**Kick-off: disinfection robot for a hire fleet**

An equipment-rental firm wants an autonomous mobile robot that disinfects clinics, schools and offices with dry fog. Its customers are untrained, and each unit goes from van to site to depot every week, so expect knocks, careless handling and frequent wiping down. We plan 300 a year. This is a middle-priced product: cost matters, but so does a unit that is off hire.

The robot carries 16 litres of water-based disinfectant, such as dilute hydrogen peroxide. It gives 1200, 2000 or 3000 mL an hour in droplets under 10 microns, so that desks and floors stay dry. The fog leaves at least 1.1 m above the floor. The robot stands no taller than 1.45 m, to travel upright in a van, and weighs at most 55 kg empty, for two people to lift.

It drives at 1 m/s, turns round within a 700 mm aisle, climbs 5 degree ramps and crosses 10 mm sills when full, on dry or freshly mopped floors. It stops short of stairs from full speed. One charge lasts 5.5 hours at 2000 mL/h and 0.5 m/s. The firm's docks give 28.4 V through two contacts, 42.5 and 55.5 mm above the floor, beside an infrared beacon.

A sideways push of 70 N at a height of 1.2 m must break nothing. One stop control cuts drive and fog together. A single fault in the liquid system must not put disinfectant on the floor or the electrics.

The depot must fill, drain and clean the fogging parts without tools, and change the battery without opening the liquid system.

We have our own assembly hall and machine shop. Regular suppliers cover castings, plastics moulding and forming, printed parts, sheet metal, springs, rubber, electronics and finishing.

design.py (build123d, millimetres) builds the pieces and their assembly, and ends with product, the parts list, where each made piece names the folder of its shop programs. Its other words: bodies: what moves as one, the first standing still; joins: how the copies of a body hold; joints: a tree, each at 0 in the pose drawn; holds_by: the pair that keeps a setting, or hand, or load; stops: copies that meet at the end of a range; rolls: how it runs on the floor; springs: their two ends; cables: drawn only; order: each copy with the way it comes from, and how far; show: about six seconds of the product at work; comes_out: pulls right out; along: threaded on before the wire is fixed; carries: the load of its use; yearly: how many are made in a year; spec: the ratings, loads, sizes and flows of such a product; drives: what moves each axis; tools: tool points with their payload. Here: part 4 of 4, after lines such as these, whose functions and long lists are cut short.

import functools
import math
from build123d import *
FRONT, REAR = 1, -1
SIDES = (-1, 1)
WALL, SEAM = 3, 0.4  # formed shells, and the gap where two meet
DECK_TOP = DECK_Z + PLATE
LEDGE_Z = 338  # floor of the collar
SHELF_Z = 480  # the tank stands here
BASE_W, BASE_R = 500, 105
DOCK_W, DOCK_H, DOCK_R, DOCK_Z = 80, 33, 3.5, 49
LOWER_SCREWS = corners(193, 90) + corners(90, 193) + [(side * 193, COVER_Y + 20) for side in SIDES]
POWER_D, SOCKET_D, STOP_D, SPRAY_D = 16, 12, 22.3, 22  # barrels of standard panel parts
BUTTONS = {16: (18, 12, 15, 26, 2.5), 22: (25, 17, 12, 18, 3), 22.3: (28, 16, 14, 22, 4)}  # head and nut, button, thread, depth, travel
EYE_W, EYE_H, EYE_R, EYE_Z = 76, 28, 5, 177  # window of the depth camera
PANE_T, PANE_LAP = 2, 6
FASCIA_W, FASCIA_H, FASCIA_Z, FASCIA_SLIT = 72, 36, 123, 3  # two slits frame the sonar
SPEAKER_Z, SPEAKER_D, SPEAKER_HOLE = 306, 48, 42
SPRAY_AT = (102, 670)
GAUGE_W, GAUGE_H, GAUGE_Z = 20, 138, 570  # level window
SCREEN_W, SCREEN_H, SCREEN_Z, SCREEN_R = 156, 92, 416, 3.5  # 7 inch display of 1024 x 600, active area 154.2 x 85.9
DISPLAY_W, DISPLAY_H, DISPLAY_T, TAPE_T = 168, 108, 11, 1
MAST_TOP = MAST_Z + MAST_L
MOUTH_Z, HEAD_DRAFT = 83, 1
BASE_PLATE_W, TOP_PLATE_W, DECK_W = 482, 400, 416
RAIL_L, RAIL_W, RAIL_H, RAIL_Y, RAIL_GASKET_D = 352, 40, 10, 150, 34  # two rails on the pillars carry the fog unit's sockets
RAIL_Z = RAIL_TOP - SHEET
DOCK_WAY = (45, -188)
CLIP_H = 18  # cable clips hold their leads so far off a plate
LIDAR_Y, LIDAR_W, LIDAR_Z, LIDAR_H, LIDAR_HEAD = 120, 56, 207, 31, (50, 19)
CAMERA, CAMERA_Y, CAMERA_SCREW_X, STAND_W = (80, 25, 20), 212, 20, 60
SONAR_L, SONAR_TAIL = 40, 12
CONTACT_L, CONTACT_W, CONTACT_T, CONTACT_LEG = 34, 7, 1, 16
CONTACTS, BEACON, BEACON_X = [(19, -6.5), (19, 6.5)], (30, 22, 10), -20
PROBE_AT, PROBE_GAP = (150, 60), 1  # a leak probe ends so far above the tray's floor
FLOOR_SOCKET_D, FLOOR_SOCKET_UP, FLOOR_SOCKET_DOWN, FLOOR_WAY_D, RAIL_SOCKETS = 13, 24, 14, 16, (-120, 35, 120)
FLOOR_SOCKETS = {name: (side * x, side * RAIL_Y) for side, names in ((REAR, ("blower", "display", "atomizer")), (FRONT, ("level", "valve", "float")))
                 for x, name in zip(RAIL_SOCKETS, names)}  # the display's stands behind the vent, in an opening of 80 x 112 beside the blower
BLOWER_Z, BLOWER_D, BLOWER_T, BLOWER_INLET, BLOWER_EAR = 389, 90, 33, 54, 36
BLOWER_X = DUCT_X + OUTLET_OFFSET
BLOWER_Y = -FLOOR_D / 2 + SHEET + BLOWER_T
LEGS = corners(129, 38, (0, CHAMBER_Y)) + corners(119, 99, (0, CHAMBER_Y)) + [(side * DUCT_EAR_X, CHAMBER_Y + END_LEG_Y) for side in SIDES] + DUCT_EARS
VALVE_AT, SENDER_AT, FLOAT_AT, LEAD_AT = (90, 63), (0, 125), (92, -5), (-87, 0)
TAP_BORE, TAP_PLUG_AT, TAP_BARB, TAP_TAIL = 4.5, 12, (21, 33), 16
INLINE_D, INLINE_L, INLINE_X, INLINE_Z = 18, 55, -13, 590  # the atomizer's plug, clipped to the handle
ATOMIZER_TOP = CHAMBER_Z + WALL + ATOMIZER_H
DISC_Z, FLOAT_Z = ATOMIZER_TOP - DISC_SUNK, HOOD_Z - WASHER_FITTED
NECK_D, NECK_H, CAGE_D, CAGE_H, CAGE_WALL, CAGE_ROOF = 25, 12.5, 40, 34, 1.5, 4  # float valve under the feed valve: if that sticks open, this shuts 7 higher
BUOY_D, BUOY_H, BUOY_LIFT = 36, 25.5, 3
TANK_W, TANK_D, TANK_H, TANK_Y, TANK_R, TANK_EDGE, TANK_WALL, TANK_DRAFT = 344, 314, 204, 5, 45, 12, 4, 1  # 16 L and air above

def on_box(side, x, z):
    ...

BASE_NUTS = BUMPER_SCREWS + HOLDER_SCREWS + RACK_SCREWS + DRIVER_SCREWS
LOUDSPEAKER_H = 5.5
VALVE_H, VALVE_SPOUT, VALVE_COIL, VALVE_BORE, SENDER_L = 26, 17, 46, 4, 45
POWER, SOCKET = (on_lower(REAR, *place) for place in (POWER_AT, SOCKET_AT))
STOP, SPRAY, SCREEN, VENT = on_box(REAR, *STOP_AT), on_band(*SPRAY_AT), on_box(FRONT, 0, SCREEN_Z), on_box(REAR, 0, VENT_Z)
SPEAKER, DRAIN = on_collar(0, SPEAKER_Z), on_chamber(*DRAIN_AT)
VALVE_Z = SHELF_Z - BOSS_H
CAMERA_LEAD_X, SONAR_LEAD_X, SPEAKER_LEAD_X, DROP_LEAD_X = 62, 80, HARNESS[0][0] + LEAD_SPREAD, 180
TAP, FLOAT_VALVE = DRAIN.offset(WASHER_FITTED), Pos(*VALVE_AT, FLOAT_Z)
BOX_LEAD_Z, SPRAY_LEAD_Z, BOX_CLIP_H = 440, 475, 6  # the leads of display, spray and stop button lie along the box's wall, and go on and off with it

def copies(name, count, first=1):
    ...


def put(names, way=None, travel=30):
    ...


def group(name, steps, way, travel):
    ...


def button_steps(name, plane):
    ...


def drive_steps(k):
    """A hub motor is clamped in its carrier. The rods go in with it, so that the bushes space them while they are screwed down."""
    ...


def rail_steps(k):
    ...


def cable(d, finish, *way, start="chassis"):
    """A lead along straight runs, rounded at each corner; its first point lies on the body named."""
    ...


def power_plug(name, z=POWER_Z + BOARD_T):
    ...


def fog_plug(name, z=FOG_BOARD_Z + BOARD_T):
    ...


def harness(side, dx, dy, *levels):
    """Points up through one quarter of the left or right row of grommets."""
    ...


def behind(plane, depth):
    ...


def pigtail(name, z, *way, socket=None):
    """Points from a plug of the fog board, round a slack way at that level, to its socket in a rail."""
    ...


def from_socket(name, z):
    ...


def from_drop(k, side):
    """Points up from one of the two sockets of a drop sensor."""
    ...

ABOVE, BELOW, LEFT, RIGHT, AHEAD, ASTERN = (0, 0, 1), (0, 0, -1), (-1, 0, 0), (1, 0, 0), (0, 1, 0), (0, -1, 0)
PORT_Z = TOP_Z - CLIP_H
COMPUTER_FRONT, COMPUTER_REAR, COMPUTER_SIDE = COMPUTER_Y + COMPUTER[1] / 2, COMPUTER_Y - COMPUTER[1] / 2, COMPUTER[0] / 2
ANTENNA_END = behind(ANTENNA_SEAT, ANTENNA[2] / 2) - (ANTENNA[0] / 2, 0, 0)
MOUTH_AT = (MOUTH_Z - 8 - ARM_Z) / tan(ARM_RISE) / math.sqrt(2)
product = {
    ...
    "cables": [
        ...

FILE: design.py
        *[cable(2.5, colour, (x + CONTACT_L / 2 - CONTACT_T / 2, CONTACT_LEG - BASE_W / 2, DOCK_Z + z), (DOCK_WAY[0] + dx, DOCK_WAY[1] + 3, DOCK_Z + z), (DOCK_WAY[0] + dx, DOCK_WAY[1] + 3, 162),
                power_plug("dock", 162) + (dx, 0, 0), power_plug("dock") + (dx, 0, 0)) for (x, z), dx, colour in zip(CONTACTS, (2.5, -2.5), ("black rubber", "red rubber"))],
        cable(2.5, "grey rubber", (BEACON_X, BEACON[2] - BASE_W / 2, DOCK_Z - 5), (BEACON_X, -215, DOCK_Z - 12), (DOCK_WAY[0], DOCK_WAY[1] - 3, DOCK_Z - 12), (DOCK_WAY[0], DOCK_WAY[1] - 3, PORT_Z), (DOCK_WAY[0], COMPUTER_REAR, PORT_Z)),
        cable(4, "black rubber", power_plug("computer"), power_plug("computer", 165), (-38, -180, 182), (-38, -180, PORT_Z), (-38, COMPUTER_REAR, PORT_Z)),
        cable(4, "black rubber", (0, LIDAR_Y - LIDAR_W / 2, PORT_Z + 5), (0, COMPUTER_FRONT, PORT_Z + 5)),
        cable(4, "black rubber", (CAMERA[0] / 2, CAMERA_Y + 10, EYE_Z), (CAMERA_LEAD_X, CAMERA_Y + 10, EYE_Z), (CAMERA_LEAD_X, 185, PORT_Z), (CAMERA_LEAD_X, 20, PORT_Z), (42, -20, PORT_Z), (42, COMPUTER_FRONT, PORT_Z)),
        cable(2.5, "grey rubber", (0, CAMERA_Y - SONAR_TAIL, FASCIA_Z), (0, 188, FASCIA_Z), (SONAR_LEAD_X, 188, FASCIA_Z), (SONAR_LEAD_X, 188, PORT_Z), (SONAR_LEAD_X, 20, PORT_Z),
              (56, -20, PORT_Z), (56, COMPUTER_FRONT, PORT_Z)),
        *[cable(2.5, "grey rubber", *from_drop(k + 2, s), *[(s * DROP_LEAD_X, y, DECK_TOP + CLIP_H) for y in (170, -170)], *from_drop(k, -s)[::-1]) for k, s in enumerate(SIDES)],
        *[cable(2.5, "grey rubber", *from_drop(k, s), (s * 100, -162, DECK_TOP + CLIP_H), *harness(s, -s, -1, DECK_TOP + CLIP_H, PORT_Z + 5), (s * COMPUTER_SIDE, -143, PORT_Z + 5)) for k, s in enumerate(SIDES)],
        cable(3, "black rubber", power_plug("light"), power_plug("light", 165), *harness(-1, -1, -1, 185, 290), (-100, -175, 290), (-100, 5 - DECK_W / 2, DECK_TOP + 5)),
        cable(5, "red rubber", power_plug("fog"), power_plug("fog", 170), *harness(1, 1, 1, 170, 302), fog_plug("supply", 302), fog_plug("supply")),
        cable(3, "grey rubber", (COMPUTER_SIDE, -137, PORT_Z - 4), *harness(1, -1, 1, PORT_Z - 4, 294), fog_plug("link", 294), fog_plug("link")),
        cable(4, "black rubber", (COMPUTER_SIDE, -143, PORT_Z - 12), *harness(1, 1, -1, PORT_Z - 12, 297), (70, -180, 297), (-80, -180, 297), (-80, -RAIL_Y, 297), (*FLOOR_SOCKETS["display"], 297), (*FLOOR_SOCKETS["display"], RAIL_Z - FLOOR_SOCKET_DOWN)),
        cable(2.5, "black rubber", (-COMPUTER_SIDE, -137, PORT_Z), *harness(-1, 1, 1, PORT_Z, DECK_TOP + CLIP_H), (SPEAKER_LEAD_X, 165, DECK_TOP + CLIP_H), (0, 175, SPEAKER_Z), behind(SPEAKER, 1 + LOUDSPEAKER_H)),
        cable(2.5, "black rubber", (-COMPUTER_SIDE, -137, PORT_Z - 10), *harness(-1, -1, 1, PORT_Z - 10, 276), (-103, 165, 276), ANTENNA_END - (15, 30, 0), ANTENNA_END - (15, 0, 0), ANTENNA_END),
        cable(5, "black rubber", *pigtail("atomizer", 300, (-165, -83), (-165, -118))),
        cable(3, "red rubber", *pigtail("blower", 288, (-53, 5), (120, 5))),
        cable(3, "grey rubber", *pigtail("float", 294, (-80, -62), (-80, 60), (120, 60))),
        cable(3, "black rubber", *pigtail("valve", 300, (110, -42), (110, 90))),
        cable(3, "black rubber", *pigtail("leak", 300, (160, -62), (160, 110), socket="float")),
        cable(3, "grey rubber", *pigtail("level", 300, (28, 30), (-120, 30))),
        cable(5, "black rubber", *from_socket("atomizer", 460), (*LEAD_AT, 460), *[(x, 0, z) for x, z in ((LEAD_AT[0], 408), (-54, 408), (-54, 560), (-46, 610), (-46, 668), (INLINE_X, 668))],
              (INLINE_X, 0, INLINE_Z + INLINE_L)),  # long enough to hang over the riser's rim while the atomizer is lifted past it
        cable(5, "black rubber", (INLINE_X, 0, INLINE_Z), (INLINE_X, 0, ATOMIZER_TOP)),
        cable(3, "red rubber", *from_socket("blower", BLOWER_Z), (BLOWER_X + BLOWER_D / 2, -RAIL_Y, BLOWER_Z)),
        cable(3, "grey rubber", *from_socket("float", 460), (FLOOR_SOCKETS["float"][0], FLOAT_AT[1], 460), (*FLOAT_AT, 460), (*FLOAT_AT, FLOAT_Z + 12)),
        cable(3, "black rubber", *from_socket("float", 395), (*PROBE_AT, 395), (*PROBE_AT, LEDGE_Z + 12)),
        cable(3, "black rubber", *from_socket("valve", VALVE_Z - VALVE_H / 2), *[(x, y, VALVE_Z - VALVE_H / 2) for x, y in ((VALVE_AT[0], RAIL_Y), (VALVE_AT[0], VALVE_AT[1] + VALVE_COIL))]),
        cable(3, "grey rubber", *from_socket("level", 405), (*SENDER_AT, 405), (*SENDER_AT, VALVE_Z - SENDER_L)),
        cable(2.5, "black rubber", *from_socket("display", 420), (FLOOR_SOCKETS["display"][0], -174, SPRAY_LEAD_Z), (SPRAY_AT[0], -174, SPRAY_LEAD_Z), (SPRAY_AT[0], -171.5, 605),
              (SPRAY_AT[0], -160, 635), behind(SPRAY, BUTTONS[SPRAY_D][3] - 3) - (0, 0, SPRAY_D / 2 - 1)),
        cable(4, "black rubber", *from_socket("display", BOX_LEAD_Z), *[(x, y, BOX_LEAD_Z) for x, y in ((-85, -RAIL_Y), (-105, -175), (-163, -175), (-184, -154), (-184, 154), (-163, 175), (-DISPLAY_W / 2, 175))]),
        cable(2.5, "black rubber", behind(on_box(FRONT, 0, GAUGE_Z - GAUGE_H / 2), WALL + PANE_T + 2), behind(on_box(FRONT, 0, SCREEN_Z + DISPLAY_H / 2), WALL + PANE_T + 2)),
    ],
    "order": [
        put("Base plate-1"), put(copies("Caster nut", 16), ABOVE), put(copies("Base nut", len(BASE_NUTS)) + copies("Hatch nut", 2), BELOW),
        put(["Plate grommet-1", *copies("Base clip", 2), *copies("Battery runner", 2)], ABOVE),
        *[put([f"Caster plate-{k}", f"Caster fork-{k}", f"Caster wheel-{k}"], BELOW) for k in range(1, 5)], put(copies("Caster screw", 16), BELOW, 70),
        put(copies("Frame post", 4), ABOVE), put(copies("Base screw", 4), BELOW),
        *drive_steps(1), *drive_steps(2),
        put(copies("Spring seat", 4), ABOVE, 100), put(copies("Stop sleeve", 4), ABOVE, 100), put(copies("Upper stop ring", 4), ABOVE), put(copies("Wheel spring", 4), ABOVE, 100),
        put("Bumper-1", ABOVE, 210), put(copies("Bumper screw", 8), ABOVE),
        {"group": "dock", "steps": [put("Dock block-1"), put(copies("Dock contact", 2), ASTERN), put("Beacon eye-1", ASTERN)]}, {"put": ["@dock"], "path": [[0, 12, 0], [0, 0, -70]]},
        put(copies("Dock screw", 2), ABOVE),
        put("Battery holder-1", ABOVE, 160), put("Motor driver-1", ABOVE, 160), put(copies("Driver screw", 4), ABOVE),
        *group("rack", [put("Board rack-1"), put(copies("Rack standoff", 4), BELOW), put("Power board-1", ABOVE), put(copies("Power board screw", 4), ABOVE)], ABOVE, 160),
        put(copies("Bracket screw", 8), ABOVE),
        *group("top", [
            put("Top plate-1"), put(copies("Shell nut", len(LOWER_SCREWS)), BELOW), put(copies("Hanger nut", 4), ABOVE), put(copies("Top clip", 4), BELOW),
            put(copies("Plate grommet", 2, 2), ABOVE), put("Computer-1", BELOW), put(copies("Computer screw", 4), ABOVE),
            *group("lidar", [put("Lidar hanger-1"), put(["Lidar base-1", "Lidar head-1"], ABOVE), put(copies("Lidar screw", 4), BELOW)], BELOW, 60),
            put(copies("Hanger screw", 4), BELOW)], ABOVE, 50),
        put(copies("Rod screw", 4), ABOVE),
        put("Battery-1", AHEAD, 250),
        {"group": "hatch", "steps": [put("Battery hatch-1"), put("Battery pad-1", BELOW)]}, {"put": ["@hatch"], "path": [[0, 0, 10], [0, 100, 0]]},
        {"group": "camera", "steps": [put("Camera stand-1"), put("Depth camera-1", AHEAD), put(copies("Camera screw", 2), ASTERN),
                                      put("Sonar-1", AHEAD), put("Sonar nut-1", AHEAD), put("Sonar nut-2", ASTERN)]}, {"put": ["@camera"], "path": [[0, 0, 10], [0, 70, 0]]},
        put(copies("Hatch screw", 2), ABOVE),
        *group("rear cover", [
            put("Rear cover-1"), put("Lap strip-1", RIGHT), put("Lap strip-2", LEFT), *button_steps("Power", POWER),
            put("Charge socket-1", SOCKET.z_dir), put("Socket nut-1", -SOCKET.z_dir)], ASTERN, 250),
        *group("lower shell", [put("Lower shell-1"), put("Camera window-1", ASTERN)], AHEAD, 380),
        put("Slot liner-1", ABOVE), put(copies("Shell screw", len(LOWER_SCREWS)), ABOVE), put(copies("Deck spacer", 4), ABOVE),
        *group("deck", [
            put("Deck-1"), put(copies("Deck standoff", 4), BELOW), put(copies("Deck nut", 8), ABOVE), put(copies("Plate grommet", 2, 4) + copies("Deck clip", 4), ABOVE),
            put(copies("Deck pillar", 4), ABOVE), put(copies("Pillar bolt", 4), BELOW),
            put("Light band-1", BELOW), put(copies("Light band screw", 8), BELOW), put(copies("Drop sensor", 4), BELOW), put(copies("Drop sensor screw", 8), ABOVE),
            put(["LED strip-1", "Fog board-1"], ABOVE, 80), put(copies("Fog board screw", 4), ABOVE)], ABOVE, 30),
        put(copies("Deck screw", 4), ABOVE, 60),
        put(copies("Column stud", 4), ABOVE), *rail_steps(1), *rail_steps(2), put(copies("Collar sleeve", 4), ABOVE),
        *group("collar", [put("Collar-1"), put("Speaker grille-1", SPEAKER.z_dir), put(["Loudspeaker-1", "Antenna-1"], -SPEAKER.z_dir)], ABOVE, 90),
        *group("fog floor", [
            put("Fog floor-1"), put(copies("Leg stud", len(LEGS)), BELOW), put("Leak probe-1", BELOW), put("Probe nut-1", ABOVE),
            put(["Blower housing-1", "Blower impeller-1"], AHEAD), put(copies("Blower screw", 2), ASTERN), put(copies("Chamber leg", len(LEGS)), ABOVE)], ABOVE, 50),
        put(copies("Shelf column", 4), ABOVE),
        *group("chamber", [
            put("Fog chamber-1"), put("Hood frame-1", BELOW, 120), put("Drain seal-1", DRAIN.z_dir), put(["Drain body-1", "Drain plug-1"], DRAIN.z_dir),
            put("Drain nut-1", -DRAIN.z_dir, 20), put("Drain elbow-1", -DRAIN.z_dir, 10),
            *group("drain hose", [put("Drain hose-1"), put("Drain clamp-1", -DRAIN.z_dir, 15)], DRAIN.z_dir, 20)], ABOVE, 140),
        put("Hood gasket-1", ABOVE, 220), put(copies("Hood spacer", len(LEGS)), ABOVE),
        *group("hood", [put("Fog hood-1"), put("Riser-1", ABOVE), put(["Float seal-1", "Neck seal-1"], BELOW), put(["Float valve-1", "Valve float-1"], BELOW), put("Neck nut-1", ABOVE),
                        put(["Valve seal-1", "Lead seal-1"], ABOVE), put("Float switch-1", BELOW), put("Float nut-1", ABOVE)], ABOVE, 120),
        put("Hood frame-2", ABOVE, 280), put("Duct gasket-1", ABOVE), put("Air duct-1", ABOVE, 70), put(copies("Hood screw", len(LEGS) - 2) + copies("Duct screw", 2), ABOVE),
        *group("shelf", [put("Tank shelf-1"), put(copies("Shelf nut", 4), RIGHT, 10), put(copies("Shelf nut", 4, 5), LEFT, 10)], ABOVE, 250),
        put(copies("Shelf screw", 4), ABOVE),
        *group("tank", [put("Tank-1"), put(copies("Outlet boss", 2), BELOW), put(copies("Valve ring", 2), BELOW), put(["Feed valve-1", "Level sender-1"], BELOW), put("Filler cap-1", ABOVE)], ABOVE, 290),
        *[step for k in (1, 2) for step in group(f"strap {k}", [put(f"Tank strap-{k}"), put(copies("Strap nut", 2, 2 * k - 1), BELOW), put(copies("Strap pad", 2, 2 * k - 1), BELOW)], ABOVE, 250)],
        put(copies("Strap screw", 4), LEFT), put(copies("Strap screw", 4, 5), RIGHT),
        *group("box", [
            put("Box shell-1"), put(["Level window-1", "Display tape-1"], -SCREEN.z_dir), put("Display-1", -SCREEN.z_dir), put(["Dial base-1", "Dial ring-1"], SCREEN.z_dir),
            put("Level bar-1", -SCREEN.z_dir), put("Filler seal-1", ABOVE), put("Riser seal-1", BELOW),
            put("Box clip-1", ASTERN), put(copies("Box clip", 2, 2), RIGHT), put(copies("Box clip", 5, 4), AHEAD), put("Rear band-1", SPRAY.z_dir), *button_steps("Spray", SPRAY),
            *button_steps("Stop", STOP)], ABOVE, 370),
        put(copies("Box screw", 4), ABOVE),
        *group("grille", [put("Grille-1"), put("Air filter-1", -VENT.z_dir)], VENT.z_dir, 60),
        *group("atomizer", [put("Atomizer handle-1"), put("Atomizer plug-1", BELOW, 250), put("Handle nut-1", BELOW), put("Atomizer-1", BELOW)], ABOVE, 370),
        *group("lid", [
            put("Lid-1"), put(copies("Lid foot", 4), BELOW), put("Mast foot-1", BELOW, 50), put("Foot seal-1", BELOW, 70),
            put("Mast-1", ABOVE, 40), *group("head", [put("Head bottom-1"), put("Head top-1", ABOVE, 70)], ABOVE, 30)], ABOVE, 100),
    ],
    "show": [
        {"move": {"power button": 2.5, "lidar": 360}, "light": True, "seconds": 0.8},
        {"move": {"dial": 120, "lidar": 1080, "blower": 720}, "seconds": 1},
        {"move": {"roll": 700, "lidar": 2520, "blower": 3600}, "seconds": 2, "steady": True},
        {"move": {"left suspension": 10, "right suspension": 10, "roll": 800, "lidar": 2880, "blower": 4320}, "seconds": 0.5, "steady": True},
        {"move": {"left suspension": 0, "right suspension": 0, "roll": 900, "lidar": 3240, "blower": 5040}, "seconds": 0.5, "steady": True},
        {"move": {**{f"caster swivel {k}": 180 for k in range(1, 5)}, "lidar": 3600, "blower": 5760}, "seconds": 0.5},
        {"move": {"roll": 0, "lidar": 5040, "blower": 8640}, "seconds": 2},
    ],
    "spec": {
        "size": [BASE_W, BASE_W, MAST_TOP + MOUTH_Z], "grams": 47000, "volts": 25.6, "watts": 139, "run_hours": 5.5,  # mass without liquid; power at 2000 mL/h and 0.5 m/s
        "loads": [{"on": "Mast-1", "newtons": 70, "way": RIGHT, "at": [0, 0, MAST_TOP]}],  # about the push that tips the filled robot
        "flows": [
            {"of": "air", "bar": 0.003, "in": [BLOWER_X + 21, BLOWER_Y - BLOWER_T + 1, BLOWER_Z], "out": [MOUTH_AT, MOUTH_AT, MAST_TOP + MOUTH_Z - 8], "bore": 10},
            {"of": "water", "bar": 0.02, "in": [*VALVE_AT, SHELF_Z + TANK_WALL - 1], "out": [*VALVE_AT, VALVE_Z - VALVE_H - VALVE_SPOUT + 1], "bore": VALVE_BORE},
            {"of": "water", "bar": 0.02, "in": [*VALVE_AT, FLOAT_Z - 1], "out": [VALVE_AT[0] + CAGE_D / 2 - 1, VALVE_AT[1], FLOAT_Z - CAGE_ROOF - 2],
             "open": {"float": 0}, "shut": {"float": BUOY_LIFT}, "bore": BUOY_LIFT},
            {"of": "water", "bar": 0.02, "in": list(TAP.offset(2 - TAP_TAIL).origin), "out": list(TAP.offset(TAP_BARB[1] - 1).origin), "open": {"drain": 90}, "shut": {"drain": 0}, "bore": 4},
        ],
    },
}
